**Background**
A small car needs a front windscreen wiper module: one 12 V electric drive and a linkage that swing both wiper arms. It hangs under the cowl, in rain, road salt and engine heat. The carmaker's line bolts it in, plugs in the harness and fits the arms.

We supply car body equipment. We press, draw, cast, machine, mould plastics and rubber, head, forge, weld, heat treat, coat and assemble. Outside firms supply springs, electrical parts, magnets, bearings, seals and fasteners.

**Goals**
- 200,000 modules a year, at a made cost of €24 or less.
- Arm sweep of at least 70° at the left spindle and 85° at the right, seen from under the cowl.
- At least 40 and 55 full wipes a minute at the two speeds, with 3.5 N m of drag at each spindle.
- After switch-off the arms stop at the end of a wipe, and the park line is earthed there.
- A blade frozen down or stopped by snow must not damage the module.
- Life of 1.2 million wipes.

**Constraints**
- Spindles: parallel, 390 mm apart; the left tip stands 57 mm further out. Each takes an arm on a serrated 1:3 cone, 12 mm at its large end, with an M8 thread.
- Body bolts: two M6, parallel to the spindles. From the left spindle they lie 47 mm to the left and 3 mm up, and 425 mm to the right and 21 mm up. Each mount's middle is 75 mm in from the nearer spindle's tip.
- Third support: a 20 mm hole, 194 mm right of the left spindle, in a panel 94 mm below it, 135 mm in from the left tip.
- Harness: sealed four-way plug for 2.8 × 0.8 mm tabs at 5 mm pitch (low, high, park, earth).
- Length 580 mm at most; mass 2.8 kg at most.
- −20 to 80 °C; IP54.

---

**What the blades ask of the drive**

Drag of 3.5 N m at each spindle, over sweeps of 82° and 96° out and back (6.2 rad in all), takes 22 J a wipe. That is 3.5 N m on average at a crank that turns once a wipe, or 17 W at 47 wipes a minute. I take a 57 W motor, because worm gears lose about half and the load peaks in mid-stroke.

The hard case is a blocked blade. The motor stalls with 18 N m at the crank. I assume that the arm gives until the 47 mm crank stands 24° from the line of its rod. The rod force is then 18 / (0.047 × sin 24°), about 950 N. This force sizes the linkage and the frame.

**Motor between the spindles, on a tube**

Motor and gearbox are about 200 mm long. Beyond one end of the 476 mm between the bolts they would break the 580 mm limit, so they hang between the spindles.

The left tip stands 57 mm further out. Leaning motor and tube 6° from the spindles gives 41 mm of that, and an offset bend in the tube gives the other 16 mm.

A one-piece cast frame would need a die nearly half a metre long. A steel tube with a small housing crimped on each end costs less in tooling. The tube is S355, 18 × 1.5 mm. A solid bar of that diameter would add about 0.46 kg, more than the mass limit leaves. At the left saddle the rod pulls about 49 mm off the tube's axis, so 950 N gives 46 N m. The screw holes leave a section modulus of about 160 mm³, hence about 290 MPa against 355. Cast backing plates keep the tube round under the screws.

**Both rods on one crank**

A reversing motor would need electronics that the four-wire plug doesn't serve. A crank that turns all round reverses the arms by itself.

The crank could drive one lever, with a second rod from there to the other. That rod would span 390 mm instead of 204 mm, and a strut of the same section would bear little more than a quarter of the load. So both rods snap onto one stud with two balls. The lower ball is 16 mm and the upper 13 mm, so that the lower socket passes over the upper ball.

The levers are 71 mm and 64 mm; the shorter one sweeps further. The crank is S355 plate, 28 × 6 mm, with a modulus of 168 mm³. The upper ball stands 36 mm from the middle of the hub's plate, so 950 N gives 204 MPa in the full plate. The bored hub keeps only about 100 mm³, hence up to 340 MPa against 355.

**Two worms instead of one large wheel**

One module 1 wheel of 72 teeth would put 18 / 0.036 = 500 N on its teeth, and as much thrust along the armature. I cut a right-hand and a left-hand worm on one shaft instead. Each drives a 21-tooth wheel with a 12-tooth pinion, and both pinions drive a 41-tooth output gear: 21 × 41 / 12 = 71.75:1. Each wheel then takes 251 N, and the thrusts cancel.

The idlers need no timing. The armature floats 1.5 mm each way, and half a pinion pitch of mismatch needs only 1.4 mm.

**Iron for the magnets**

Two ferrite arcs, 130° by 40 mm, send about 0.67 mWb through each pole, and half of it returns each way round. The can's 2.5 mm wall over 62 mm gives 155 mm², which alone would have to carry about 2.2 T. A 1.2 mm steel ring inside it brings the section to 210 mm² and the field to 1.6 T. For a stall at −20 °C I name magnet grade Y30H-1, which resists demagnetising.

**One nylon pivot, one aluminium**

The left rod loads its spindle 12 mm from the tube's axis, the right one 32 mm: 11 N m against 30 N m at 950 N. Glass-filled nylon is meant for the left, which helps the cost, but the stress in its slotted stub, hot and damp, must still be worked out; the right housing is die-cast A380. A keel rib braces each behind its neck. The spindles run in acetal bushes, each with an O-ring outside it, and a rubber cap throws off water at the arm end.

**Parking through four wires**

A brass sector on the output gear joins two spring contacts and earths the park line. It is 46° long because I expect the braked crank to coast 7° to 41°. A 40° sector would end 1° short of the longest coast, and only the width of the contact button would still keep the line earthed. The car's controller brakes the motor by shorting it. Opposed brushes give low speed, and a third brush gives high speed.

**Processes at 200,000 a year**

- Levers and crank: progressive dies, with bend radii of at least one thickness. The crank's hub is then bored to its cone.
- Rods: pressed from galvanised strip, with flanks sloped 12°. Their acetal sockets are moulded into the eyes.
- Spindles, output shaft and ball studs: cold headed.
- Gear housing, right pivot housing and backing plates: die cast with draft. Only the gear housing is machined.
- Left housing, cover, gears, brush plate and pivot bushes: injection moulded. The idlers' worm teeth are hobbed afterwards.
- Can and mount sleeves: deep drawn.
- Output and rear bushes: sintered bronze.
- Tube: bent at 45 mm radius, pierced, deburred and plated.
- Worm shaft: extruded from C45, necked to 7.4 mm beside each worm so that the cutter runs out, then induction hardened.
- Flux ring, terminals, park fingers and park track: stamped from strip. The gasket is die cut from foam.
- Brush springs: coiled to my drawing by a supplier.
- Grommets, buffer, boots and caps: moulded rubber.

Bought: wound core, magnets, brushes, bearing, filter parts, thermal cut-out, contact buttons, solder tags, dowels, O-rings, washers, push-on rings, vent membrane and fasteners.

**Order of assembly**

1. Press bushes and pins into the gear housing, and fit the brush plate.
2. Slide in the armature with the brushes held back; add the can with its ring and magnets.
3. Twist in the idlers, then fit output gear, seal and push-on ring.
4. Clip on the cover over its gasket, and push on the buffer.
5. Crimp the housings to the tube; add grommets, sleeves, bushes and seals.
6. Screw the motor to the tube and tighten the crank on its cone.
7. Snap the rods onto the crank, then slide each spindle home as its lever's ball snaps in.

**Check against the brief**

- Spindles, bolts, third support and plug: met; 390 mm apart, 57 mm offset, mounts and buffer within 0.5 mm of their places, four 2.8 × 0.8 mm tabs at 5 mm pitch.
- Length: met, 519 mm of 580 over the grommet's pull tail.
- Mass: met, about 2.4 kg of 2.8.
- Sweep: met, 82° and 96° for 70° and 85°.
- Speed: to be tested; I estimate 47 and 65 wipes a minute.
- Parking: to be tested. The 46° sector is 5° longer than the longest coast that I expect.
- Blocked blade: missed in the worst case. Stalled from park, the parts are at their limit: the crank's hub and the left lever come close to their yield, and the right housing's local peak is estimated at 162 MPa, a hair over its yield of 160. A rigid lock near the reversal point could reach 1,650 N and bend levers and tube. I rely on the arm giving way first. That isn't enough: before release, everything that carries the rod force, from the crank to the tube and both pivot housings, must be made to bear such a lock without yielding, within the 0.4 kg still free. The tube must grow wider for this, and away from the crank's path, as even a solid right neck in its 15 mm bore would reach 159 MPa. The 1,650 N has to be worked out anew, as stiffer parts give less. None of this is in the model yet. The gear teeth's strength at stall has to be worked out too, and the thermal cut-out tested on a stalled motor.
- Life, −20 to 80 °C, IP54 and road salt: to be tested.
- Cost: not costed; the sum against €24 is due before release. The tube frame, nylon housing, stamped linkage and standard bought parts serve it.
- Volume: the processes suit 200,000 a year, but cycle times and tool numbers are still to be settled.

Trade-offs I accept: the greased worms can't be trusted to lock, so parking depends on the electrical brake. Sockets hold their balls by only 0.3 mm a side, so that they can be levered off. At stall the left rod's 7° slope can push its crank socket off with about 120 N, so the snap's hold must be measured, and the lip deepened if it gives. Three leads and the filter parts are soldered. Some moulds have steep shut-offs, and some parts keep sharp inside corners or raw edges. Corners that carry load, as at the stubs' roots, are still drawn sharp and must be rounded before release. Raw edges can cut the people who fit the parts, so those that hands touch are coined in the press dies, and the tube's are deburred, at a small cost. The model draws them square.

design.py (build123d, millimetres) builds the pieces and their assembly, and ends with product, the parts list, where each made piece names the folder of its shop programs. Part 1 of 2:

FILE: design.py
"""Front windscreen wiper module: twin-worm gear motor, tube frame, two pivots and a crank linkage.

Pieces are drawn as the gear cover is faced: x along the tube, y up, z out of the cover.
The motor's frame has its origin on the armature's axis, under the output shaft.
"""
from math import acos, atan, atan2, cos, degrees, dist, pi, radians, sin, sqrt, tan

from build123d import *


# Layout
AXIS_HEIGHT = 50
TUBE_Y, TUBE_Z = 55, -15
LEAN = 6  # of both spindles from the output shaft
LEFT_PIVOT, RIGHT_PIVOT = (-204, TUBE_Y, -31), (190, TUBE_Y, TUBE_Z)
DRAFT, CORE_DRAFT = 1, 1.5

# Tube frame
TUBE_D, TUBE_WALL, TUBE_BEND = 18, 1.5, 45
TUBE_BORE = TUBE_D - 2 * TUBE_WALL
OFFSET_X = (-66, -114)  # the corners of the offset bend
LEFT_NECK, RIGHT_NECK = 32, 27  # spindle to the tube's end
STUB = 32
LEFT_SLOTS = [(x, y) for x in (4.5, 15, 25.5) for y in (2.8, -2.8)]  # that core the stub, from the tube's end
RIGHT_SLOTS = [(LEFT_SLOTS[0][0], 0), *LEFT_SLOTS[2:]]  # only one at the root, where the right lever bends it most
CRIMP = [(-2, 8.6), (4, 8.6), (7.5, 7.3), (10, 7.3), (13.5, 8.6), (17, 8.6), (20.5, 7.3), (23, 7.3), (26.5, 8.6), (30, 8.6), (34, 10)]
DENT_X, DENT_R, DENT_DEPTH = -6, 12, 2
SADDLE_X, SADDLE_W, SADDLE_R, SADDLE_BACK = (-36, 25.5), 18, 13.5, -18
WEB_FEET, GUSSET_Y = (-27.2, 28), 47  # where each saddle's right-hand web meets the gearbox; top of the gussets
WEB_BACKS = (-10, 3)  # how far back each saddle's webs reach at the gearbox
CLAMP_HOLE, BOSS_SINK = 6.6, 7.6
BACKING_T, BACKING_W, BACKING_H = 2, 17, 6.5  # over the tube, across it, and in all

# Pivots
SPINDLE_D, COLLAR_D, COLLAR_T = 12, 17, 2
KNURL_D, KNURL_BITE = 13, 0.08  # the rolled teeth stand 0.2 proud of this plain seat
BEAD_D, BEAD_T = 15, 1  # staked down over the lever
LEVER_Z = -31  # the levers' near face
CONE_Z, THREAD_Z, TIP_Z, CONE_D = -55.5, -63, -75, 9.5  # arm seat: serrated 1:3 cone and M8 thread; the rolled serrations are drawn plain
CAP_D, CAP_T, CAP_HUB, CAP_H, CAP_RECESS = 25, 2.5, 15, 6, BEAD_T + 0.2
LEFT_FRONT, RIGHT_FRONT = 22.5, 48  # the sleeves' near ends
SPINDLE_PROUD = 8
BUSH_SEAT, BUSH_L, BUSH_GRIP = 15, 10, 0.05
BUSH_BORE, PIVOT_BORE = 12.07, 12.1  # bronze and acetal; pressing in closes them by 0.04
BUSH_FLANGE_D, BUSH_FLANGE, BUSH_KEY = 18, 3.5, (17, 2)
SEAL_CORD, SEAL_ROOM = 1.8, 2.3  # O-rings 12 x 1.8, each outside the bush that it keeps dry
CORE_D = (14, 12.8)
SLEEVE_BACK = LEVER_Z + COLLAR_T + BUSH_FLANGE
WASHER_T, WAVE_T = 1, 0.8  # the wave washer as fitted
RETAINER_D, RETAINER_T, RETAINER_H = 18, 0.4, 1.2
HOOD_WALL = 2.6
LEFT_KEEL, RIGHT_KEEL = 3.2, 4.6  # the rib in the hood's open back, at its thickest
# Hood from sleeve to tube: x, lower and upper edge, height in front, depth behind
LEFT_HOOD = [(-3, -9.5, 9.5, 19, 20), (6, -11, 12, 21, 20), (14, -10.5, 11, 17, 15), (22, -9.3, 9.3, 11, 9), (29, -8.6, 8.6, 8.6, 5)]
RIGHT_HOOD = [(-24, -8.6, 8.6, 8.6, 5), (-18, -9.5, 12, 11, 9), (-11, -10.3, 17.5, 16, 11), (-4, -10.3, 22, 21, 10), (5, -8, 22, 21, 7), (18, -4, 20, 18, 5)]
# Ribs on the hood: y, reach along x, height there and at the sleeve
LEFT_RIBS, RIGHT_RIBS = [(8.5, 28, 3, 17)], [(-3, -25, 6, 31), (5, -25, 5, 26)]
LEFT_EAR, RIGHT_EAR = (176.5, 47.5, 4), (31, 40.5, 0)  # direction, reach, length of the bolt's slot
EAR_T, EAR_R, EAR_RIM, EAR_WINDOW = 3, 16.5, 2, 18
GROMMET_R, GROMMET_H, GROMMET_GROOVE = 13.5, 15, 10
SPACER_T, SPACER_BORE, SPACER_R = 1.2, 6.8, 11.5  # passes an M6 body bolt
SPACER_L, SPACER_GRIP = 13.5, 0.3  # the bolt squeezes the grommet to this height

# Linkage
ARM_T, ARM_W = 4, 23
CRANK_T, CRANK_W = 6, 28
# Length, start of the joggle, its height and its angle; plate, width, bend radius
CRANK = (47, 15, 9, 35, CRANK_T, CRANK_W, 8)
LEFT_LEVER = (71, 19, 10, 25, ARM_T, ARM_W, 4)
RIGHT_LEVER = (64, 19, -10, -25, ARM_T, ARM_W, 4)
CRANK_ANGLE, LEFT_ANGLE, RIGHT_ANGLE = 195, 233.5, 220
CRANK_Z, CRANK_DRAW, CRANK_STUB = -24.5, 0.5, 9  # the hub's face, the draw left at each end of the cone, the thread
CRANK_CONE = (SPINDLE_D, SPINDLE_D - CRANK_T / 3)  # serrated, 1:3
BALL_D, BALL_H, BIG_BALL_D, BIG_BALL_H, TOP_BALL_H = 13, 9, 16, 10, 24
NECK_D, BIG_NECK_D, COVE = 8, 10.5, 1.5
STUD_COLLAR_D, STUD_COLLAR_T, STUD_D, TAIL_D, RIVET_D, RIVET_T = 16, 1.5, 8, 7.8, 11, 1.5
BALL_PLAY, SOCKET_BARB, SOCKET_WALL = 0.1, 0.3, 1.7
BOOT_D, BOOT_H, BOOT_SQUEEZE = 27, 6.3, 0.8  # sealing collars under the sockets
RING_COLLAR = (9.3, 4)  # radius and height of the ring socket's seat for the upper boot
ROD_T, ROD_EYE, ROD_FLANK, EYE_FLAT = 1.5, 23, 12, 12
LEFT_SET, RIGHT_SET = (5.5, 0), (1, 6)  # the eyes at crank and lever are bent square to their studs
# From each ball: distance, half width of the web, height of the flanges
LEFT_CHANNEL = [(EYE_FLAT, 15, 1.5), (23, 8, 4.5), (62, 8, 4.5), (74, 3.6, 9)]
RIGHT_CHANNEL = [(EYE_FLAT, 15, 1.5), (26, 9, 3.5), (60, 8.5, 4.5), (70, 5.5, 7.5)]

# Gears
WORM_M, WORM_D, WORM_L, WORM_NECK, WHEEL_TEETH, WHEEL_W = 1, 12, 13, 7.4, 21, 8
WORM_CHAMFER = 1.5  # so that the ends of the threads can't shave the wheels
WHEEL_EXTRA = 0.3  # the plastic teeth are this much thicker, and the steel thread thinner
SPUR_M, PINION_TEETH, GEAR_TEETH, SHIFT, BACKLASH = 1.25, 12, 41, 0.3, 0.2  # the backlash comes off the worms and the output gear
FLOAT = 1.5  # the armature slides up to half a pinion pitch's worth each way, until both idlers bear alike; so they need no timing
WORM_LEAD = pi * WORM_M
LEAD_ANGLE = degrees(atan(WORM_M / (WORM_D - 2 * WORM_M)))
OUTPUT_Y = IDLER_Y = WORM_D / 2 - WORM_M + WORM_M * WHEEL_TEETH / 2
SPUR_CENTRES = SPUR_M * (PINION_TEETH + GEAR_TEETH) / 2
IDLERS = {hand: (-sqrt(SPUR_CENTRES**2 - (OUTPUT_Y - hand * IDLER_Y) ** 2), hand * IDLER_Y) for hand in (1, -1)}  # right-hand above, left-hand below
GEAR_Z, GEAR_TOP, PINION_TOP = 7, 18, 18.5
PIN_D, PIN_L, PIN_FOOT, PIN_FLOOR = 6, 40, -17, -17.7  # ISO 8734 dowel
IDLER_BORE = PIN_D + 0.1
TRACK_T, TRACK_R, PARK_R = 0.5, (10, 17), 22.5
PARK_ANGLE, PARK_LEAD = 46, 12  # the braked motor comes to rest on the sector, which closes this far before the crank's drawn place
HUB_R, HUB_H = 11.5, 1  # moulded over the track's inner edge

# Gearbox
BOWL_R, LOBE_R, BOX_Y, BOX_LEFT, CHAMBER_LEFT, WALL = 30.2, 15.7, (-23, 24), -52.5, -47.5, 2.7
PARTING, RIM_Z, BOWL_FLOOR, WORM_FLOOR, BOSS_END = 8, 19.3, GEAR_Z - WASHER_T, -7.5, -20.5
NECK_R, NECK_BORE, NECK_END, FLANGE_X, FLANGE_T, FLANGE_R, SPIGOT = 29.4, 53.6, -51, -68, 4, 33.5, 7
CAN_SCREW, CAN_EAR_R, CAN_HOLE = (28.5, 23), 4.5, 4.5
BEARING_X, BEARING_D, BEARING_W, BEARING_SHOULDER, SHOULDER_END = -51, 22, 6, 19, 46  # 6900
BEARING_SEAT, SEAT_FLOOR, BEARING_BOSS = BEARING_D + 0.02, -BEARING_X - FLOAT, BEARING_D / 2 + 3  # G7: the outer ring slides
PEG_X, PEG_SEAT, BUFFER_END = -4.5, -32.5, -AXIS_HEIGHT
GASKET_SHEET, GASKET_T, COVER_T, COVER_Z, SKIRT_Z, SKIRT_GAP, SKIRT_T = 2.5, 1.7, 2, 27, 18, 0.2, 1.5
CLIP_W, CLIP_WINDOW, CLIP_LEG, CLIP_BARB = 11, 5.6, 1.5, 0.75
PLUG_X, PLUG_Y, PLUG_W, PLUG_TOP, PLUG_MOUTH = (31, 50), 14, 30, 33, 10.4
BLADE_W, BLADE_T, BLADE_X, BLADE_PITCH = 2.8, 0.8, (9.5, 46), 5  # 2.8 x 0.8 flat tabs for a sealed four-way plug
PLUG_KEY = (5, 1.6, 1.8)  # a rib off centre lets the plug in one way only: offset, width, height
FINGER_T, FINGER_W, FINGER_REACH, FINGER_BEND, FINGER_X = 0.25, 3, 11.5, 1, (17, 12.5)
CONTACT_D, CONTACT_H = 3, 1
# Raised pads on the cover: corners, height
COVER_PADS = [([(-40, 12), (-25, 12), (-21, 7.5), (-21, -17.5), (-33, -17.5), (-33, -4.5), (-40, -4.5)], 2.2), ([(1, 3), (-5.5, -6), (2, -12.5), (9, -2)], 2.2),
              ([(-18.5, 34), (-18.5, 25), (-8, 25), (-8, 34)], 1.8), ([(18.5, 23.5), (18.5, 14.5), (26, 14.5), (26, 23.5)], 1.8)]
COVER_PANEL = (-48, -18.5, -34.5, -6.5)  # sunk for a label
VENT_D, VENT_STEM, VENT_Z, MEMBRANE_T = 13, 7, 31, 0.3
LEAD_D, COMBS, COMB_PITCH = 1.8, [(-3, 1), (-25, -3)], 3  # 0.75 mm2 leads, gripped under the cover

# Motor: heights along the armature, from the output shaft to the can's end
CAN_R, CAN_T, CAN_END, CAN_BOSS, CAN_NUB = 31, 2.5, 130, (11.5, 138.5), (6.5, 145.5)  # wall and flux ring are the magnets' yoke
SPIGOT_R = CAN_R - CAN_T - 0.03
SHAFT_D, CORE_SEAT, JOURNAL_D, SHAFT_END = 10.005, 9, 6, 138  # k5 in the bearing
REAR_BUSH_Z, BUSH_PLAY = (129.5, CAN_BOSS[1] - CAN_T), 0.06  # pressing in closes the play to 0.04
JOURNAL_Z = REAR_BUSH_Z[0] - FLOAT
CORE_R, CORE_Z, MAGNET_GAP, COMMUTATOR_R = 22.3, (85, 115), 0.6, 10
MAGNET_ARC, MAGNET_ANGLES, GLUE_LINE = 130, (25, 205), 0.05
FLUX_R, FLUX_T, FLUX_Z, FLUX_ARC = CAN_R - CAN_T - GLUE_LINE, 1.2, (76, 122), 358  # from near the spigot to the can's corner
PLATE_Z, PLATE_T, PLATE_R, PLATE_SCREW = BEARING_W - BEARING_X + FLOAT, 2, 26, 19
BRUSH, BRUSH_ANGLES = (10, 5, 6), (180, 0, 68)  # common, low, high
SPRING_D, SPRING_WIRE, SPRING_L = 3.8, 0.3, 4.6
CUP_R, CUP_ANGLES, CHOKE_D, CHOKE_L = 19.5, (212, -32, 34, 243, 117), 6, 12  # cut-out, two chokes, two capacitors
CAPACITOR_L, TAG_T, TAG_L = 7, 0.5, 6
LEAD_AT, LEAD_BORE, LEAD_HOLE, LEAD_SLEEVE = (18.4, -60), 4.6, 7.2, 12.5  # radius and angle of the leads' way to the gear chamber

LOW = (Align.CENTER, Align.CENTER, Align.MIN)
CEILING = COVER_Z - COVER_T
CAN_SCREWS = [(side * CAN_SCREW[1], side * CAN_SCREW[0]) for side in (1, -1)]
BLADES_Y = [PLUG_Y + (i - 1.5) * BLADE_PITCH for i in range(4)]  # low, high, park, earth


def polar(r, angle, centre=(0, 0)):
    return centre[0] + r * cos(radians(angle)), centre[1] + r * sin(radians(angle))


# Cover clips: on the gearbox wall, x pointing outward
CLIPS = [Pos(*polar(r, a, c)) * Rot(Z=a) for c, r, a in [
    ((0, OUTPUT_Y), BOWL_R, 96), ((0, OUTPUT_Y), BOWL_R, 37), ((0, OUTPUT_Y), BOWL_R, -46), (IDLERS[1], LOBE_R, 98), ((-39, 0), -BOX_Y[0], -90)]]


def rounded(*corners):
    """A polygon; a third number rounds that corner."""
    clockwise = sum((b[0] - a[0]) * (b[1] + a[1]) for a, b in zip(corners, corners[1:] + corners[:1])) > 0
    with BuildSketch() as shape:
        Polygon(*[c[:2] for c in corners[::-1 if clockwise else 1]], align=None)
        for x, y, r in (c for c in corners if len(c) == 3):
            fillet(shape.vertices().sort_by_distance((x, y, 0))[0], r)
    return shape.sketch


def box(x0, y0, x1, y1, *radius):
    return rounded((x0, y0, *radius), (x1, y0, *radius), (x1, y1, *radius), (x0, y1, *radius))


def turned(*corners):
    """A body of revolution about z from its (r, z) corners."""
    with BuildPart() as body:
        with BuildSketch(Plane.XZ):
            add(rounded(*corners))
        revolve(axis=Axis.Z)
    return body.part


def ring(bore, outside, height):
    return turned((bore / 2, 0), (outside / 2, 0), (outside / 2, height), (bore / 2, height))


def oval(r, slot):
    with BuildSketch() as shape:
        SlotCenterToCenter(slot, 2 * r) if slot else Circle(r)
    return shape.sketch


def drafted(sketch, start, end, angle=DRAFT):
    """A sketch at height start, drawn to height end and narrowing by the angle."""
    with BuildPart() as body:
        with BuildSketch():
            add(sketch)
        extrude(amount=abs(end - start), taper=angle)
    return Pos(Z=start) * (body.part if end > start else body.part.mirror(Plane.XY))


def bent_strip(path, radius, thickness, width):
    """Strip along the (x, z) corners of its middle plane, with that inner bend radius."""
    with BuildPart() as strip:
        with BuildSketch(Plane.XZ):
            with BuildLine():
                FilletPolyline(*path, radius=radius + thickness / 2)
            trace(line_width=thickness)
        extrude(amount=width / 2, both=True)
    return strip.part


# ---------------------------------------------------------------- Tube frame
MOTOR = Pos(0, 0, AXIS_HEIGHT) * Rot(X=90)
LEFT, RIGHT = (Pos(at) * Rot(Y=LEAN) for at in (LEFT_PIVOT, RIGHT_PIVOT))
LEFT_STUB, RIGHT_STUB = Pos(X=LEFT_NECK), Rot(Y=-LEAN) * Pos(X=-RIGHT_NECK) * Rot(Z=180)  # x points into the tube
TUBE_PATH = [(RIGHT * RIGHT_STUB).position, Vector(OFFSET_X[0], TUBE_Y, TUBE_Z),
             (LEFT * Pos(X=(OFFSET_X[1] - LEFT_PIVOT[0]) / cos(radians(LEAN)))).position, (LEFT * LEFT_STUB).position]


def crimp_jaws(depth):
    """The two jaws that press a tube end into the stub's pockets, as they stand that deep in the wall."""
    jaw = rounded(*[(x, y - depth) for x, y in CRIMP], (CRIMP[-1][0], 12), (CRIMP[0][0], 12))
    with BuildPart() as jaws:
        add(drafted(jaw, 0, 8, -4))
        mirror(about=Plane.XY)
        mirror(about=Plane.XZ)
    return jaws.part


def tube_core(depth, crimped):
    """What the tube encloses, that deep under its outer face."""
    with BuildPart() as core:
        with BuildLine() as path:
            FilletPolyline(*TUBE_PATH, radius=TUBE_BEND)
        with BuildSketch(Plane.YZ.shift_origin((0, TUBE_Y, TUBE_Z)).offset(TUBE_PATH[0].X)):
            Circle(TUBE_D / 2 - depth)
        sweep(path=path.line)
        if crimped:
            with Locations(LEFT * LEFT_STUB, RIGHT * RIGHT_STUB):
                add(crimp_jaws(depth), mode=Mode.SUBTRACT)
            with Locations((DENT_X, TUBE_Y + TUBE_D / 2 + DENT_R - DENT_DEPTH, TUBE_Z)):
                Sphere(DENT_R + depth, mode=Mode.SUBTRACT)
    return core.part


def make_tube(crimped=True):
    with BuildPart() as tube:
        add(tube_core(0, crimped))
        add(tube_core(TUBE_WALL, crimped), mode=Mode.SUBTRACT)
        with Locations(*[(x, TUBE_Y, TUBE_Z) for x in SADDLE_X]):
            Cylinder(CLAMP_HOLE / 2, 2 * TUBE_D, mode=Mode.SUBTRACT)
    return tube.part


def make_backing_plate():
    """Cradles the back of the tube, under a clamp screw's head, so that plate and saddle keep it round."""
    back = -TUBE_D / 2 - BACKING_T
    with BuildPart() as plate:
        add(drafted(box(-SADDLE_W / 2, -BACKING_W / 2, SADDLE_W / 2, BACKING_W / 2, 1), back, back + BACKING_H, CORE_DRAFT))
        Cylinder(TUBE_D / 2, 2 * SADDLE_W, rotation=(0, 90, 0), mode=Mode.SUBTRACT)
        add(drafted(oval(CLAMP_HOLE / 2, 0), back, 0, -3), mode=Mode.SUBTRACT)
    return plate.part


# ---------------------------------------------------------------- Pivots
def short_of(angle, reach, back, front, z=0):
    """All that lies short of a ridge at that reach and direction, whose faces lean by these angles behind and in front of z."""
    with BuildPart() as limit:
        with BuildSketch(Plane.XZ.rotated((0, 0, angle))):
            Polygon((-90, z - 60), (reach - 60 * tan(radians(back)), z - 60), (reach, z), (reach - 60 * tan(radians(front)), z + 60), (-90, z + 60), align=None)
        extrude(amount=60, both=True)
    return limit.part


def stub(place, slots):
    """The plug in the tube, slotted on both sides of a web and a rib, and the collar that the tube ends on."""
    r, tip = TUBE_BORE / 2, (place * Pos(X=STUB)).position
    with BuildPart() as plug:
        add(turned((0, -6), (8.8, -6), (8.8, -0.8), (r, 0), (r, STUB - 2), (r - 2, STUB + 2), (0, STUB + 2)).moved(place * Rot(Y=90)))
        add(Compound(crimp_jaws(TUBE_WALL).split(Plane.YZ)).moved(place), mode=Mode.SUBTRACT)
        add(short_of(0 if tip.X > 0 else 180, abs(tip.X), 2, 2, tip.Z), mode=Mode.INTERSECT)
        for middle in ((place * Pos(*at)).position for at in slots):
            for side in (1, -1):
                with Locations((middle.X, middle.Y)):
                    add(drafted(oval(1.05, 6), middle.Z + side * 1.2, middle.Z + side * 9, -2), mode=Mode.SUBTRACT)
    return plug.part


def hood(rows, wall, rise):
    """The arched body between sleeve and tube; with a wall, the room in it, which opens at the back."""
    with BuildPart() as body:
        for x, y0, y1, front, back in rows:
            half, deep = (y1 - y0) / 2 - wall, back + 3 * wall
            lean = deep * tan(radians(2)) * (-1 if wall else 1)
            with BuildSketch(Plane((x, (y0 + y1) / 2, x * rise), x_dir=(0, 1, 0), z_dir=(1, 0, 0))):
                with BuildLine():
                    Spline((half, 0), (0.68 * half, 0.7 * (front - wall)), (0, front - wall),
                           (-0.68 * half, 0.7 * (front - wall)), (-half, 0), tangents=((-0.05, 1), (-0.05, -1)))
                    Polyline((-half, 0), (lean - half, -deep), (half - lean, -deep), (half, 0))
                make_face()
        loft()
    return body.part


def ear(reach, slot):
    """A ribbed fork along x for the grommet, with a window at its root."""
    def outline(inset):
        r = EAR_R - inset
        return rounded((0, inset - 10), (EAR_WINDOW, inset - 13, 30), (reach + slot / 2 + 7, -r - 1, 14 - inset), (reach + 20, -4),
                       (reach + 20, 4), (reach + slot / 2 + 7, r + 1, 14 - inset), (EAR_WINDOW, 13 - inset, 30), (0, 10 - inset))

    with BuildPart() as fork:
        add(drafted(outline(0), 0, 16, CORE_DRAFT))
        with BuildSketch(Plane.XZ):
            add(rounded((0, 0), (reach + slot / 2 + 10, 0), (reach + slot / 2 + 9.5, 3.5), (EAR_WINDOW + 2, 5.5, 10), (6, 15), (0, 15)))
        extrude(amount=30, both=True, mode=Mode.INTERSECT)
        add(drafted(outline(EAR_RIM + 0.3), EAR_T / 2, 17, -CORE_DRAFT), mode=Mode.SUBTRACT)
        add(fence(reach, slot))
        add(drafted(Pos(10, 0) * oval(1, 8), 0, 5, 3))
        mirror(about=Plane.XY)
        with BuildSketch():
            with Locations((reach, 0)):
                add(oval(GROMMET_GROOVE, slot))
                Polygon((0, -8), (9 + slot / 2, -8.5), (25, -17), (25, 17), (9 + slot / 2, 8.5), (0, 8), align=None)
            with Locations((EAR_WINDOW, 0)):
                SlotOverall(18, 3.5, rotation=90)
        extrude(amount=10, both=True, mode=Mode.SUBTRACT)
    return fork.part


def fence(reach, slot):
    """The low arc that fences the grommet."""
    with BuildSketch() as arc:
        with Locations((reach - slot / 2, 0)):
            SlotArc(Edge.make_circle(GROMMET_R + 2, start_angle=125, end_angle=235), 1.6)
    return drafted(arc.sketch, 0, 3, 3)


def bush_plug(grow, length):
    """The outside of a pivot bush under its flange, with two keys against turning."""
    with BuildSketch() as plan:
        Circle(BUSH_SEAT / 2 + grow)
        Rectangle(*BUSH_KEY)
    return drafted(plan.sketch, 0, -length)

def pivot_housing(front, rows, ribs, mount, plug, slots, sleeve_r, keel_t):
    angle, reach, slot = mount
    tube_end, heel = plug.position, (plug * Pos(-2, 0, -8.5)).position
    rise = tube_end.Z / tube_end.X
    keel = drafted(box(0, -keel_t / 2, tube_end.X, keel_t / 2), 22, SLEEVE_BACK)
    with BuildPart() as room:
        add(hood(rows, HOOD_WALL, rise))
        add(short_of(angle, 9.5, -2, 8), mode=Mode.INTERSECT)
        add(short_of(0 if tube_end.X > 0 else 180, abs(tube_end.X) - 3.5, -3, 3), mode=Mode.INTERSECT)
        add(drafted(oval(sleeve_r + 0.5, 0), 22, SLEEVE_BACK), mode=Mode.SUBTRACT)
        add(keel, mode=Mode.SUBTRACT)
    with BuildPart() as housing:
        add(hood(rows, 0, rise))
        add(short_of(angle, 13, 4, 10), mode=Mode.INTERSECT)
        add(stub(plug, slots))
        with BuildSketch(Plane.XZ):  # the keel braces the stub's collar against the back of the sleeve
            Polygon((0, SLEEVE_BACK), (heel.X, heel.Z), (heel.X, 0), (0, 0), align=None)
        add(extrude(amount=keel_t, both=True, mode=Mode.PRIVATE) & keel)
        for y, x, foot, top in ribs:
            with BuildSketch(Plane.XZ.offset(-y)):
                Polygon((x, x * rise), (x, foot), (0, top), (0, 0), align=None)
            add(extrude(amount=4, both=True, mode=Mode.PRIVATE) & drafted(Pos(x / 2, y) * oval(1.6, abs(x) - 3.4), -3, top, 2))
        add(ear(reach, slot).moved(Rot(Z=angle)))
        add(turned((0, SLEEVE_BACK), (sleeve_r - 0.5, SLEEVE_BACK), (sleeve_r, 0), (10, front, 0.6), (0, front)))
        add(room, mode=Mode.SUBTRACT)
        for end, flip in ((front, 0), (SLEEVE_BACK, 180)):
            add(turned((0, 0), (CORE_D[1] / 2, 0), (CORE_D[0] / 2, end), (0, end)), mode=Mode.SUBTRACT)
            add(bush_plug(0, BUSH_L + 0.5).moved(Pos(Z=end) * Rot(X=flip)), mode=Mode.SUBTRACT)
    return housing.part


def make_left_housing():
    return pivot_housing(LEFT_FRONT, LEFT_HOOD, LEFT_RIBS, LEFT_EAR, LEFT_STUB, LEFT_SLOTS, 10.6, LEFT_KEEL)


def make_right_housing():
    return pivot_housing(RIGHT_FRONT, RIGHT_HOOD, RIGHT_RIBS, RIGHT_EAR, RIGHT_STUB, RIGHT_SLOTS, 11.8, RIGHT_KEEL)


def grommet(slot):
    with BuildPart() as rubber:
        with BuildSketch(Plane.XY.offset(EAR_T / 2)):
            add(oval(GROMMET_R, slot))
        extrude(amount=(GROMMET_H - EAR_T) / 2)
        fillet(rubber.edges().group_by(Axis.Z)[-1], 1.8)
        with BuildSketch():
            add(oval(GROMMET_GROOVE, slot))
        extrude(amount=EAR_T / 2)
        with BuildSketch():
            add(oval(SPACER_BORE / 2 + SPACER_T - SPACER_GRIP, slot))
        extrude(amount=GROMMET_H, mode=Mode.SUBTRACT)
        chamfer(rubber.faces().sort_by(Axis.Z)[-1].inner_wires()[0].edges(), 1)
        mirror(about=Plane.XY)
    return rubber.part


def make_round_grommet():
    return grommet(0)


def make_oval_grommet():
    with BuildPart() as rubber:
        add(grommet(LEFT_EAR[2]))
        with BuildSketch(Plane.XY.offset(2)):  # pull tail
            add(rounded((13, -3), (21, -2), (28, 3, 1.5), (26, 7, 1.5), (20, 3), (13, 4)))
        extrude(amount=3)
    return rubber.part


def spacer_wall(slot, depth, length, flange=SPACER_R):
    """A flanged tube's outer shape, or with depth = its thickness the shape of its bore and top."""
    with BuildPart() as shape:
        with BuildSketch(Plane.XY.offset(depth)):
            add(oval(flange, slot))
        extrude(amount=2 * SPACER_T)
        with BuildSketch(Plane.XY.offset(depth)):
            add(oval(SPACER_BORE / 2 + SPACER_T - depth, slot))
        extrude(amount=-length - depth)
        fillet(shape.faces().filter_by(Plane.XY).sort_by(Axis.Z)[1].inner_wires()[0].edges(), SPACER_T + depth)
    return shape.part


def spacer(slot):
    with BuildPart() as sleeve:
        add(spacer_wall(slot, 0, SPACER_L))
        add(spacer_wall(slot, SPACER_T, GROMMET_H, SPACER_R + 1), mode=Mode.SUBTRACT)
    return sleeve.part


def make_round_sleeve():
    return spacer(0)


def make_oval_sleeve():
    return spacer(LEFT_EAR[2])


def plain_bush(bore, outside, length):
    """Oil-filled, with a lead-in at each end."""
    r0, r1 = bore / 2, outside / 2
    return turned((r0, 0), (r1 - 0.45, 0), (r1 - 0.15, 0.3), (r1, 0.3), (r1, length - 0.3), (r1 - 0.15, length - 0.3), (r1 - 0.45, length), (r0, length))


def make_bush():
    with BuildPart() as bush:
        add(plain_bush(BUSH_BORE, BUSH_SEAT + BUSH_GRIP, BUSH_L))
    return bush.part


def make_pivot_bush():
    """Its flange holds the O-ring, and is trapped between the housing and a collar or washer."""
    with BuildPart() as bush:
        add(bush_plug(BUSH_GRIP / 2, BUSH_L))
        add(drafted(oval(BUSH_FLANGE_D / 2, 0), 0, BUSH_FLANGE))
        with Locations((0, 0, BUSH_FLANGE)):
            CounterBoreHole(PIVOT_BORE / 2, BUSH_SEAT / 2, SEAL_ROOM)
    return bush.part


def make_spindle_cap():
    """Stretched over the spindle, against the lever; it throws off the water that runs down from the wiper arm."""
    grip, bead = SPINDLE_D / 2 - 0.25, BEAD_D / 2 + 0.2
    with BuildPart() as cap:
        add(turned((bead, 0), (CAP_D / 2, 0), (CAP_D / 2, CAP_T, 1), (CAP_HUB / 2 + 1, CAP_T + 1, 1), (CAP_HUB / 2, CAP_H, 0.6),
                   (grip, CAP_H), (grip, CAP_RECESS), (bead, CAP_RECESS)))
    return cap.part


def spindle_profile(front, staked, thread_d=8):
    """Before staking, the bead's metal is more length of the knurl."""
    r, end, seat = SPINDLE_D / 2, front + SPINDLE_PROUD, LEVER_Z - ARM_T
    spare = BEAD_T * (BEAD_D**2 - SPINDLE_D**2) / (KNURL_D**2 - SPINDLE_D**2)
    bead = [(r, seat - spare), (KNURL_D / 2, seat - spare)]
    if staked:
        bead = [(r, seat - BEAD_T), (BEAD_D / 2, seat - BEAD_T), (BEAD_D / 2, seat), (KNURL_D / 2, seat)]
    return [(0, TIP_Z), (thread_d / 2 - 0.8, TIP_Z), (thread_d / 2, TIP_Z + 0.8), (thread_d / 2, THREAD_Z), (CONE_D / 2, THREAD_Z), (r, CONE_Z), *bead,
            (KNURL_D / 2, LEVER_Z), (COLLAR_D / 2, LEVER_Z), (COLLAR_D / 2, LEVER_Z + COLLAR_T),
            (r, LEVER_Z + COLLAR_T), (r, end - 1), (r - 0.5, end), (0, end)]


def spindle(front, staked=True):
    with BuildPart() as shaft:
        add(turned(*spindle_profile(front, staked)))
    return shaft.part


def make_left_spindle():
    return spindle(LEFT_FRONT)


def make_right_spindle():
    return spindle(RIGHT_FRONT)


def make_retainer():
    """A dished ring whose six teeth bite on a plain shaft."""
    bite, rim = SPINDLE_D / 2 - 0.03, RETAINER_D / 2 - 1.5
    with BuildPart() as retainer:
        add(turned((bite, RETAINER_H - RETAINER_T), (rim, 0), (RETAINER_D / 2, 0), (RETAINER_D / 2, RETAINER_T), (rim, RETAINER_T), (bite, RETAINER_H)))
        with PolarLocations(0, 3, angular_range=180):
            Box(2 * rim - 0.4, 0.8, 3 * RETAINER_H, mode=Mode.SUBTRACT)
    return retainer.part


# ---------------------------------------------------------------- Linkage
def arm_path(length, start, step, angle, thickness, width, radius):
    """The middle plane of a joggled arm, whose hub lies under z = 0."""
    first, middle = start + (radius + thickness / 2) * tan(radians(abs(angle) / 2)), -thickness / 2
    second = first + step / tan(radians(angle))
    return [(-width / 2, middle), (first, middle), (second, middle + step), (length + width / 2, middle + step)]


def arm(sizes, seat_d):
    length, *_, thickness, width, radius = sizes
    with BuildPart() as lever:
        with BuildSketch():
            with Locations((length / 2, 0)):
                SlotCenterToCenter(length, width)
            Circle(seat_d / 2, mode=Mode.SUBTRACT)
            with Locations((length, 0)):
                Circle(STUD_D / 2, mode=Mode.SUBTRACT)
        extrude(amount=30, both=True)
        add(bent_strip(arm_path(*sizes), radius, thickness, width + 2), mode=Mode.INTERSECT)
    return lever.part


def make_left_lever():
    return arm(LEFT_LEVER, KNURL_D - KNURL_BITE)


def make_right_lever():
    return arm(RIGHT_LEVER, KNURL_D - KNURL_BITE)


CRANK_HOLE = [d - CRANK_DRAW / 3 for d in CRANK_CONE]


def make_crank():
    with BuildPart() as crank:
        add(arm(CRANK, CRANK_HOLE[1]))
        Cone(CRANK_HOLE[0] / 2, CRANK_HOLE[1] / 2, CRANK_T, align=(Align.CENTER, Align.CENTER, Align.MAX), mode=Mode.SUBTRACT)
    return crank.part


def cove_centre(ball_d, neck_d):
    """How far from a ball's centre the cove between ball and neck has its own."""
    return sqrt((ball_d / 2 + COVE) ** 2 - (neck_d / 2 + COVE) ** 2)


def stud(balls, plate, riveted):
    """A collar on z = 0 with (diameter, height, neck) balls over it; before riveting, the tail is straight and slips into its hole."""
    tail = [(STUD_D / 2, 0), (STUD_D / 2, -plate), (RIVET_D / 2, -plate), (RIVET_D / 2, -plate - RIVET_T), (0, -plate - RIVET_T)]
    if not riveted:
        end = -(plate * STUD_D**2 + RIVET_T * RIVET_D**2) / TAIL_D**2
        tail = [(TAIL_D / 2, 0), (TAIL_D / 2, end), (0, end)]
    with BuildPart() as pin:
        with BuildSketch(Plane.XZ) as section:
            Polygon((0, STUD_COLLAR_T), (STUD_COLLAR_D / 2, STUD_COLLAR_T), (STUD_COLLAR_D / 2, 0), *tail, align=None)
            for d, height, neck in balls:
                Rectangle(neck / 2, height, align=Align.MIN)
                with Locations((0, height)):
                    Circle(d / 2)
            split(bisect_by=Plane.YZ)
            fillet([v for v in section.vertices() if v.Y > 1 and any(abs(v.X - neck / 2) < 0.01 for _, _, neck in balls)], COVE)
        revolve(axis=Axis.Z)
    return pin.part


LEVER_BALLS = [(BALL_D, BALL_H, NECK_D)]
CRANK_BALLS = [(BIG_BALL_D, BIG_BALL_H, BIG_NECK_D), (BALL_D, TOP_BALL_H, NECK_D)]


def make_ball_stud(riveted=True):
    return stud(LEVER_BALLS, ARM_T, riveted)


def make_crank_stud(riveted=True):
    return stud(CRANK_BALLS, CRANK_T, riveted)


def eye_d(ball_d):
    return ball_d + 2 * SOCKET_WALL


def socket(ball_d, under, top):
    """Moulded into the rod's eye; the lip under the ball's middle snaps over it."""
    eye, lip, t = eye_d(ball_d) / 2, ball_d / 2 - SOCKET_BARB, ROD_T / 2
    with BuildPart() as cup:
        add(turned((0, -under), (eye - 0.3, -under), (eye + 1.8, -t - 1), (eye + 1.8, -t),
                   (eye, -t), (eye, t), (eye + 1.8, t), (eye + 1.8, t + 1.2, 0.6), *top))
        Sphere((ball_d + BALL_PLAY) / 2, mode=Mode.SUBTRACT)
        add(turned((0, 0), (lip, 0), (lip, 0.9 - under), (lip + 0.5, -under), (0, -under)), mode=Mode.SUBTRACT)
    return cup.part


SOCKET_UNDER = BALL_H - BOOT_H + BOOT_SQUEEZE


def make_socket():
    with BuildPart() as cup:
        add(socket(BALL_D, SOCKET_UNDER, [(8, 2.4), (7, 8.6, 3), (2, 8.6), (1.5, 8.1), (0, 8.1)]))
    return cup.part


def make_ring_socket():
    """Open, so that the upper ball passes through it."""
    with BuildPart() as cup:
        add(socket(BIG_BALL_D, BIG_BALL_H - BOOT_H + BOOT_SQUEEZE, [(RING_COLLAR[0], ROD_T / 2 + 1.2), RING_COLLAR, (0, RING_COLLAR[1])]))
        Cylinder(BIG_BALL_D / 2 - SOCKET_BARB, 5, align=LOW, mode=Mode.SUBTRACT)
    return cup.part


def make_boot():
    """Stretched over the stud's collar; its face seals against the socket."""
    grip = STUD_COLLAR_D / 2 - 0.5
    with BuildPart() as boot:
        add(turned((grip, 0.5), (BOOT_D / 2, 0.5), (BOOT_D / 2, 2.5, 1), (10, BOOT_H), (grip, BOOT_H), (grip - 1, STUD_COLLAR_T), (grip, STUD_COLLAR_T)))
    return boot.part


def make_upper_boot():
    """Stretched over the ring socket's collar."""
    (r, seat), foot, bore = RING_COLLAR, ROD_T / 2 + 1.2, BALL_D / 2 + 0.3
    grip = r - 0.6
    top = TOP_BALL_H - BIG_BALL_H - SOCKET_UNDER + BOOT_SQUEEZE
    with BuildPart() as boot:
        add(turned((grip, foot), (r + 1.7, foot), (r + 1.7, seat + 3, 2), (bore + 2, top), (bore, top), (bore, top - 2), (bore + 1, seat), (grip, seat)))
    return boot.part


OUTPUT = Pos(0, OUTPUT_Y) * Rot(Z=CRANK_ANGLE)
CRANK_AT = OUTPUT * Pos(Z=CRANK_Z - CRANK_T) * Rot(X=180)
LEFT_AT, RIGHT_AT = (pivot * Pos(Z=LEVER_Z) * Rot(Z=angle) for pivot, angle in ((LEFT, LEFT_ANGLE), (RIGHT, RIGHT_ANGLE)))
CRANK_STUD, LEFT_STUD, RIGHT_STUD = (at * Pos(sizes[0], 0, sizes[2]) for at, sizes in ((CRANK_AT, CRANK), (LEFT_AT, LEFT_LEVER), (RIGHT_AT, RIGHT_LEVER)))
LEFT_ENDS = [(CRANK_STUD * Pos(Z=TOP_BALL_H)).position, (LEFT_STUD * Pos(Z=BALL_H)).position]
RIGHT_ENDS = [(CRANK_STUD * Pos(Z=BIG_BALL_H)).position, (RIGHT_STUD * Pos(Z=BALL_H)).position]
LEFT_ROD, RIGHT_ROD = dist(*LEFT_ENDS), dist(*RIGHT_ENDS)


def along_rod(ends):
    way = (ends[1] - ends[0]).normalized()
    return Plane(ends[0], x_dir=way, z_dir=Vector(0, 0, 1) - way * way.Z).location


def eyes(length, sets):
    return Rot(Y=sets[0]), Pos(X=length) * Rot(Y=sets[1])


def channel_rows(length, channel, sets):
    """Along the whole rod: place, half width of the web, its level, and the level of the flanges' edges."""
    near, far = (tan(radians(angle)) for angle in sets)
    rows = [(-20, *channel[0][1:]), *channel]
    rows += [(length - x, web, high) for x, web, high in reversed(rows)]
    between = lambda x: EYE_FLAT * ((near + far) * (x - EYE_FLAT) / (length - 2 * EYE_FLAT) - near)
    level = lambda x: -x * near if x < 0 else (length - x) * far if x > length else between(x)
    return [(x, web, level(x), level(x) + high) for x, web, high in rows]


def trough(length, channel, sets, depth):
    """The room that a rod's channel encloses, that deep under its outer face."""
    flank, radius = radians(ROD_FLANK), 2 * ROD_T - depth
    with BuildPart() as room:
        for x, web, level, _ in channel_rows(length, channel, sets):
            half, floor = web - depth * tan(pi / 4 - flank / 2), level + depth - ROD_T / 2
            brim = half + (12 - floor) * tan(flank)
            with BuildSketch(Plane.YZ.offset(x)):
                add(rounded((-half, floor, radius), (half, floor, radius), (brim, 12), (-brim, 12)))
        loft(ruled=True)
    return room.part


def rod(length, channel, sets, crank_ball, corner):
    near, far = ROD_EYE / 2 + (crank_ball - BALL_D) / 2, ROD_EYE / 2
    with BuildPart() as link:
        add(trough(length, channel, sets, 0))
        add(trough(length, channel, sets, ROD_T), mode=Mode.SUBTRACT)
        with BuildSketch(Plane.XZ):
            Polygon((length + 20, -6), (-20, -6), *[(x, edge) for x, _, _, edge in channel_rows(length, channel, sets)], align=None)
        extrude(amount=20, both=True, mode=Mode.INTERSECT)
        with BuildSketch():
            add(rounded((-near, -near, near - 1), (length + far, -far, corner), (length + far, far, corner), (-near, near, near - 1)))
        extrude(amount=20, both=True, mode=Mode.INTERSECT)
        for place, ball_d in zip(eyes(length, sets), (crank_ball, BALL_D)):
            with Locations(place):
                Cylinder(eye_d(ball_d) / 2, 4 * ROD_T, mode=Mode.SUBTRACT)
    return link.part


def make_left_rod():
    return rod(LEFT_ROD, LEFT_CHANNEL, LEFT_SET, BALL_D, 10.5)


def make_right_rod():
    return rod(RIGHT_ROD, RIGHT_CHANNEL, RIGHT_SET, BIG_BALL_D, 4)


# ---------------------------------------------------------------- Gears
def teeth(module, count, inset=0, backlash=0, shift=0):
    """A 20 degree involute outline with a tooth on x, smaller all round by the inset."""
    pitch = module * count / 2
    base, root, tip = pitch * cos(radians(20)), pitch + (shift - 1.25) * module - inset, pitch + (shift + 1) * module - inset
    involute = lambda r: tan(acos(min(base / r, 1))) - acos(min(base / r, 1))
    half = lambda r: degrees(((pi / 4 + shift * tan(radians(20))) * module - backlash / 2 - inset) / pitch + involute(pitch) - involute(r))
    with BuildSketch() as gear:
        with BuildLine():
            for i in range(count):
                at = 360 * i / count
                rising, falling = ([polar(r, at + side * half(r)) for r in (root, pitch, tip)] for side in (-1, 1))
                ThreePointArc(*rising)
                Line(rising[-1], falling[-1])
                ThreePointArc(*falling)
                Line(falling[0], polar(root, at + 360 / count - half(root)))
        make_face()
    return gear.sketch


def idler(hand, finished):
    """A worm wheel with a tooth on x, and a pinion; any angle between them will do, and this one leaves the armature in the middle of its float."""
    x, y = IDLERS[hand]
    toward = degrees(atan2(y - OUTPUT_Y, x))
    phase = toward + 180 + (180 + (toward - CRANK_ANGLE) * GEAR_TEETH) / PINION_TEETH + 90 * hand
    twist = hand * degrees(WHEEL_W * tan(radians(LEAD_ANGLE)) / (WORM_M * WHEEL_TEETH / 2))
    with BuildPart() as wheel:
        for z, inset in ((WHEEL_W / 2, -0.06), (PINION_TOP, 0.13)):
            with BuildSketch(Plane.XY.offset(z)):
                add(teeth(SPUR_M, PINION_TEETH, inset, shift=SHIFT), rotation=phase)
        loft()
        if finished:
            start = teeth(WORM_M, WHEEL_TEETH, backlash=-WHEEL_EXTRA).face().moved(Pos(Z=-WHEEL_W / 2) * Rot(Z=-twist / 2))
            add(Solid.extrude_linear_with_rotation(start, (0, 0, 0), (0, 0, WHEEL_W), twist))
        else:
            Cylinder(WORM_M * (WHEEL_TEETH / 2 + 1), WHEEL_W)
        add(turned((4.9, -WHEEL_W / 2), (6.8, -WHEEL_W / 2), (6.6, 0.5), (5.1, 0.5)), mode=Mode.SUBTRACT)
        add(drafted(oval(IDLER_BORE / 2 - (0 if finished else 0.1), 0), -WHEEL_W / 2, PINION_TOP, 0 if finished else 0.55), mode=Mode.SUBTRACT)
    return wheel.part


def make_upper_idler(finished=True):
    return idler(1, finished)


def make_lower_idler(finished=True):
    return idler(-1, finished)


def output_profile(thread_d=8, stock=0):
    """stock: on the radius, for grinding."""
    r, seat, end = SPINDLE_D / 2 + stock, CRANK_Z - CRANK_T + CRANK_DRAW, CRANK_Z - CRANK_T - CRANK_STUB
    return [(0, end), (thread_d / 2 - 0.8, end), (thread_d / 2, end + 0.8), (thread_d / 2, seat - 0.4), (CRANK_CONE[1] / 2, seat),
            (r, seat + CRANK_T + 6 * stock), (r, GEAR_TOP - 2.5), (r - 0.5, GEAR_TOP - 2), (0, GEAR_TOP - 2)]


def make_output_shaft():
    with BuildPart() as shaft:
        add(turned(*output_profile()))
    return shaft.part


def make_park_track():
    with BuildPart() as track:
        with BuildSketch():
            Circle(PARK_R)
            Polygon((0, 0), polar(30, -PARK_ANGLE / 2), polar(30, PARK_ANGLE / 2), align=None, mode=Mode.INTERSECT)
            Circle(TRACK_R[1])
            Circle(TRACK_R[0], mode=Mode.SUBTRACT)
        extrude(amount=TRACK_T)
    return track.part


PARK_AT = degrees(atan2(BLADES_Y[2] - FINGER_REACH - OUTPUT_Y, FINGER_X[0]))  # where the outer contact runs
TRACK_AT = Pos(Z=GEAR_TOP - TRACK_T) * Rot(Z=PARK_AT - CRANK_ANGLE + PARK_ANGLE / 2 - PARK_LEAD)

def make_output_gear():
    with BuildPart() as gear:
        for z, inset in ((GEAR_Z, 0.08), (GEAR_TOP, -0.03)):
            with BuildSketch(Plane.XY.offset(z)):
                add(teeth(SPUR_M, GEAR_TEETH, inset, BACKLASH, -SHIFT))
        loft()
        add(drafted(oval(HUB_R, 0), GEAR_TOP, GEAR_TOP + HUB_H, 5))
        add(turned((9.3, GEAR_Z), (20.5, GEAR_Z), (20.3, GEAR_TOP - 3), (9.5, GEAR_TOP - 3)), mode=Mode.SUBTRACT)
        with PolarLocations(15, 6):
            add(drafted(oval(1, 11), GEAR_TOP - 3, GEAR_Z + 1))
        add(make_output_shaft(), mode=Mode.SUBTRACT)
        add(make_park_track().moved(TRACK_AT), mode=Mode.SUBTRACT)
    return gear.part


def worm_gap(r):
    """Half the width of the worm's groove at a radius."""
    return WORM_LEAD / 4 + (BACKLASH + WHEEL_EXTRA) / 2 + (r - WORM_D / 2 + WORM_M) * tan(radians(20))


def worm_groove(hand):
    """The turns of one worm's groove, one of them facing its idler's tooth."""
    root, top = WORM_D / 2 - 2.25 * WORM_M, WORM_D / 2 + 0.2
    with BuildPart() as turn:
        with BuildSketch(Plane.XZ):
            Polygon((root, -worm_gap(root)), (top, -worm_gap(top)), (top, worm_gap(top)), (root, worm_gap(root)), align=None)
        sweep(path=Edge.make_helix(WORM_LEAD, WORM_LEAD, root, lefthand=hand < 0), is_frenet=True)
    return [turn.part.moved(Pos(Z=i * WORM_LEAD - IDLERS[hand][0]) * Rot(Z=90 * hand)) for i in range(-3, 3)]


WORM_ENDS = [-IDLERS[hand][0] + side * WORM_L / 2 for hand in (-1, 1) for side in (-1, 1)]
SHAFT_SHOULDER = WORM_ENDS[-1] + 5.5


def armature_profile(stock=0):
    """From the collar that the bearing is pressed against to the journal's end; the core is pressed against the bearing's seat."""
    seat, core, journal = (d / 2 + stock for d in (SHAFT_D, CORE_SEAT, JOURNAL_D))
    return [(WORM_D / 2, -BEARING_X), (seat, -BEARING_X), (seat, PLATE_Z - 1), (seat - 0.2, PLATE_Z), (core, PLATE_Z), (core, JOURNAL_Z - 1.5),
            (core - 0.3, JOURNAL_Z), (journal, JOURNAL_Z), (journal, SHAFT_END - 0.8), (journal - 0.4, SHAFT_END), (0, SHAFT_END)]


def make_worm_shaft():
    neck, r, end = WORM_NECK / 2, WORM_D / 2, WORM_L / 2
    with BuildPart() as shaft:
        for hand in (1, -1):
            with Locations((0, 0, -IDLERS[hand][0])):
                add(turned((0, -end), (neck, -end), (r, WORM_CHAMFER - end), (r, end - WORM_CHAMFER), (neck, end), (0, end)))
            for groove in worm_groove(hand):
                add(groove, mode=Mode.SUBTRACT)
        add(turned((0, WORM_ENDS[0]), (neck, WORM_ENDS[0]), (neck, SHAFT_SHOULDER), (r, SHAFT_SHOULDER), *armature_profile()))
    return shaft.part


# ---------------------------------------------------------------- Gearbox
ARMATURE = Rot(Y=-90)  # z along the armature, toward the can


def gearbox_outline(grow, left=BOX_LEFT, bowl=True):
    """The plan of the gear chamber, grown all round; without the bowl, its deep part round worm and idlers."""
    with BuildSketch() as plan:
        add(box(left, BOX_Y[0] - grow, 1 + grow, BOX_Y[1] + grow))
        with Locations(*IDLERS.values()):
            Circle(LOBE_R + grow)
        if bowl:
            with Locations((0, OUTPUT_Y)):
                Circle(BOWL_R + grow)
            fillet([plan.vertices().sort_by_distance(near)[0] for near in ((-26, 29, 0), (5, -13, 0), (-25, -23, 0))], 6 - grow)
    return plan.sketch


def flange_outline(r, ear_r):
    """The can's flange, seen along the armature."""
    with BuildSketch() as plan:
        Circle(r)
        for side in (1, -1):
            y, z = CAN_SCREW
            add(rounded((0, 0), (z + ear_r, 0), (z + ear_r, y + ear_r, ear_r), (0, r)), rotation=90 - 90 * side)
    return plan.sketch


def slab(x0, x1):
    """All between two faces across the armature; the one at x1 is drafted from z = 0."""
    with BuildPart() as body:
        with BuildSketch(Plane.XZ):
            lean = 40 * tan(radians(DRAFT))
            Polygon((x0, -40), (x1 - lean, -40), (x1, 0), (x1 - lean, 40), (x0, 40), align=None)
        extrude(amount=40, both=True)
    return body.part


def motor_neck(stock):
    """stock: on the flange and the spigot that centres the can."""
    face = stock - FLANGE_X
    with BuildPart() as neck:
        with BuildSketch(Plane(ARMATURE).offset(face)):
            add(flange_outline(FLANGE_R, CAN_EAR_R))
        extrude(amount=-FLANGE_T - stock)
        add(slab(-face, FLANGE_X + FLANGE_T), mode=Mode.INTERSECT)
        add(turned((0, -NECK_END), (NECK_R, -NECK_END), (NECK_R, face), (SPIGOT_R + 1.5 * stock, face),
                   (SPIGOT_R + stock, SPIGOT - FLANGE_X), (0, SPIGOT - FLANGE_X)).moved(ARMATURE))
        y, z = CAN_SCREW
        for side in (0, 180):  # lugs for the can's screws
            with BuildSketch(Plane(Rot(X=side) * ARMATURE).offset(-FLANGE_X)):
                add(rounded((0, y - 5), (z + 4.2, y - 4.2, 4), (z + 4.2, y + 4.2, 4), (0, y + 4.7)))
            add(extrude(amount=-9, mode=Mode.PRIVATE) & slab(FLANGE_X, FLANGE_X + 9))
        add(slab(FLANGE_X - SPIGOT, NECK_END), mode=Mode.INTERSECT)
    return neck.part


def brush_room():
    """The room in the neck, with the bosses for bearing and brush plate left standing."""
    floor, mouth = 2.5 - NECK_END, SPIGOT - FLANGE_X
    with BuildPart() as room:
        add(turned((0, floor), (NECK_BORE / 2 - 0.5, floor, 1), (NECK_BORE / 2, mouth), (0, mouth)))
        add(drafted(oval(BEARING_BOSS, 0), floor, PLATE_Z, 3), mode=Mode.SUBTRACT)
        with PolarLocations(PLATE_SCREW + 2, 2, 90):
            add(drafted(oval(3.2, 9.5), floor, PLATE_Z, 3), mode=Mode.SUBTRACT)
    return room.part.moved(ARMATURE)


def saddle():
    """A ribbed half shell over the tube, with the boss for the screw through it."""
    half, foot = SADDLE_W / 2 + 0.3, -14.6
    with BuildPart() as seat:
        add(drafted(box(-half, foot, half, SADDLE_R + 2), PARTING, SADDLE_BACK))
        with BuildSketch(Plane.YZ):
            add(rounded((foot - 1, SADDLE_BACK), (SADDLE_R, SADDLE_BACK), (SADDLE_R - 0.2, TUBE_Z + 9, 10), (-6, PARTING, 6), (foot - 1, PARTING)))
        extrude(amount=SADDLE_W, both=True, mode=Mode.INTERSECT)
        for side in (1, -1):
            for low, high, floor in ((-11.2, -4.5, 7), (4.5, 18, 0.5)):
                add(drafted(Pos(X=side * 3.9) * box(-2.6, low, 2.6, high, 1.5), TUBE_Z + floor, PARTING, -DRAFT), mode=Mode.SUBTRACT)
        with Locations((0, 0, TUBE_Z)):
            Cylinder(SADDLE_R - 2, SADDLE_W - 2, rotation=(0, 90, 0))
        add(turned((0, TUBE_Z), (7.4, TUBE_Z), (5.2, PARTING + 1), (0, PARTING + 1)))
        split(bisect_by=Plane.XY.offset(SADDLE_BACK))
    return seat.part


def saddle_arm(x, outer_foot, back):
    """Two webs from the gearbox up to a saddle; the cover's clip hangs between them."""
    def plan(inset, top):
        half = SADDLE_W / 2 - 0.2 - inset
        return rounded((x - half, 20), (outer_foot - inset, 20), (x + half, 36), (x + half, top), (x - half, top))

    with BuildPart() as webs:
        add(drafted(plan(0, TUBE_Y - 13), PARTING, SADDLE_BACK + 4, 0.7))
        with BuildSketch(Plane.YZ):
            Polygon((15, back), (28, back), (TUBE_Y - 13, SADDLE_BACK + 4), (TUBE_Y, SADDLE_BACK), (TUBE_Y, 10), (15, 10), align=None)
        extrude(amount=60, both=True, mode=Mode.INTERSECT)
    return webs.part, drafted(plan(2.4, TUBE_Y - 13.9), PARTING, SADDLE_BACK, -0.7)


def clip_lug():
    tall = SKIRT_GAP + SKIRT_T + 0.15 + CLIP_BARB
    with BuildPart() as lug:
        with BuildSketch(Plane.XZ):
            Polygon((-1, PARTING), (tall, PARTING), (tall - 0.05, PARTING + 1.5), (-1, PARTING + 9), align=None)
        extrude(amount=3, both=True)
        add(drafted(box(-2, -2.4, 4, 2.4), PARTING, PARTING + 10, 2), mode=Mode.INTERSECT)
    return lug.part


def peg_profile(grow=0):
    """The barbed peg that the buffer is pushed over."""
    return [(3.5 + grow, 0), (3.5 + grow, 8), (4.4 + grow, 8.3), (4.4 + grow, 9), (2.3 + grow, 12.5), (0, 13)]


PEG = Pos(PEG_X, PEG_SEAT, PARTING) * Rot(X=90)


def gear_chamber():
    with BuildPart() as room:
        add(drafted(gearbox_outline(-WALL, CHAMBER_LEFT), RIM_Z, BOWL_FLOOR, CORE_DRAFT))
        add(drafted(gearbox_outline(-WALL - 0.5, CHAMBER_LEFT + 0.5, bowl=False) - Pos(0, OUTPUT_Y) * oval(9.7, 0), BOWL_FLOOR, WORM_FLOOR, CORE_DRAFT))
    return room.part


def tube_seat():
    r = TUBE_D / 2
    with BuildPart() as seat:
        with BuildSketch(Plane.YZ):
            with Locations((TUBE_Y, TUBE_Z)):
                Circle(r)
                Polygon((-r, 0), (-r - 0.3, -6), (r + 0.3, -6), (r, 0), align=None)
        extrude(amount=60, both=True)
    return seat.part


def gear_casting(stock=0):
    with BuildPart() as housing:
        for x, foot, back in zip(SADDLE_X, WEB_FEET, WEB_BACKS):
            webs, opening = saddle_arm(x, foot, back)
            add(webs)
            add(saddle().moved(Pos(x, TUBE_Y)))
            add(opening, mode=Mode.SUBTRACT)
        for x, side in zip(SADDLE_X, (1, -1)):  # gussets
            add(drafted(rounded((x + side * 8, 32), (x + side * 23, 42), (x + side * 8, GUSSET_Y)), PARTING, PARTING - 3, 3))
        add(drafted(gearbox_outline(0), PARTING, RIM_Z))
        add(drafted(gearbox_outline(0), PARTING, BOWL_FLOOR - 2.5))
        add(drafted(gearbox_outline(-0.3, bowl=False), BOWL_FLOOR - 2.5, WORM_FLOOR - 2.5))
        add(motor_neck(stock))
        with Locations((0, OUTPUT_Y)):
            add(drafted(oval(10.8, 0), BOWL_FLOOR - 2.5, BOSS_END))
            with Locations(Rot(Z=25), Rot(Z=90), Rot(Z=-25)):  # ribs of the output boss
                add(boss_rib())
        with Locations(ARMATURE * Pos(Z=SHOULDER_END)):  # boss round the bearing
            add(turned((0, -5), (9, -5), (BEARING_BOSS, 0), (BEARING_BOSS, 6.5), (0, 6.5)))
        add(turned((0, -7), (3.5, -7), (3.5, -2), (7.5, -2), (8, -1), (7.5, 0), *peg_profile()).moved(PEG))
        with Locations(*CLIPS):
            add(clip_lug())
        add(gear_chamber(), mode=Mode.SUBTRACT)
        with Locations(*IDLERS.values()):
            add(drafted(oval(6, 0), WORM_FLOOR, PIN_FOOT - 4, 2))
            add(drafted(oval(5.4, 0), WORM_FLOOR, -WHEEL_W / 2 - 0.2, 3))
        add(brush_room(), mode=Mode.SUBTRACT)
        add(tube_seat(), mode=Mode.SUBTRACT)
    return housing.part


def boss_rib():
    with BuildPart() as rib:
        add(drafted(Pos(17, 0) * oval(1.3, 18), BOWL_FLOOR - 2.5, BOSS_END + 3))
        with BuildSketch(Plane.XZ):
            Polygon((5, 4), (28, 4), (9, BOSS_END + 3), (5, BOSS_END + 3), align=None)
        extrude(amount=3, both=True, mode=Mode.INTERSECT)
    return rib.part


def drilled(d, top, bottom):
    """A hole down z that ends in a 140 degree point."""
    return turned((0, top), (d / 2, top), (d / 2, bottom), (0, bottom - d / 2 * tan(radians(20))))
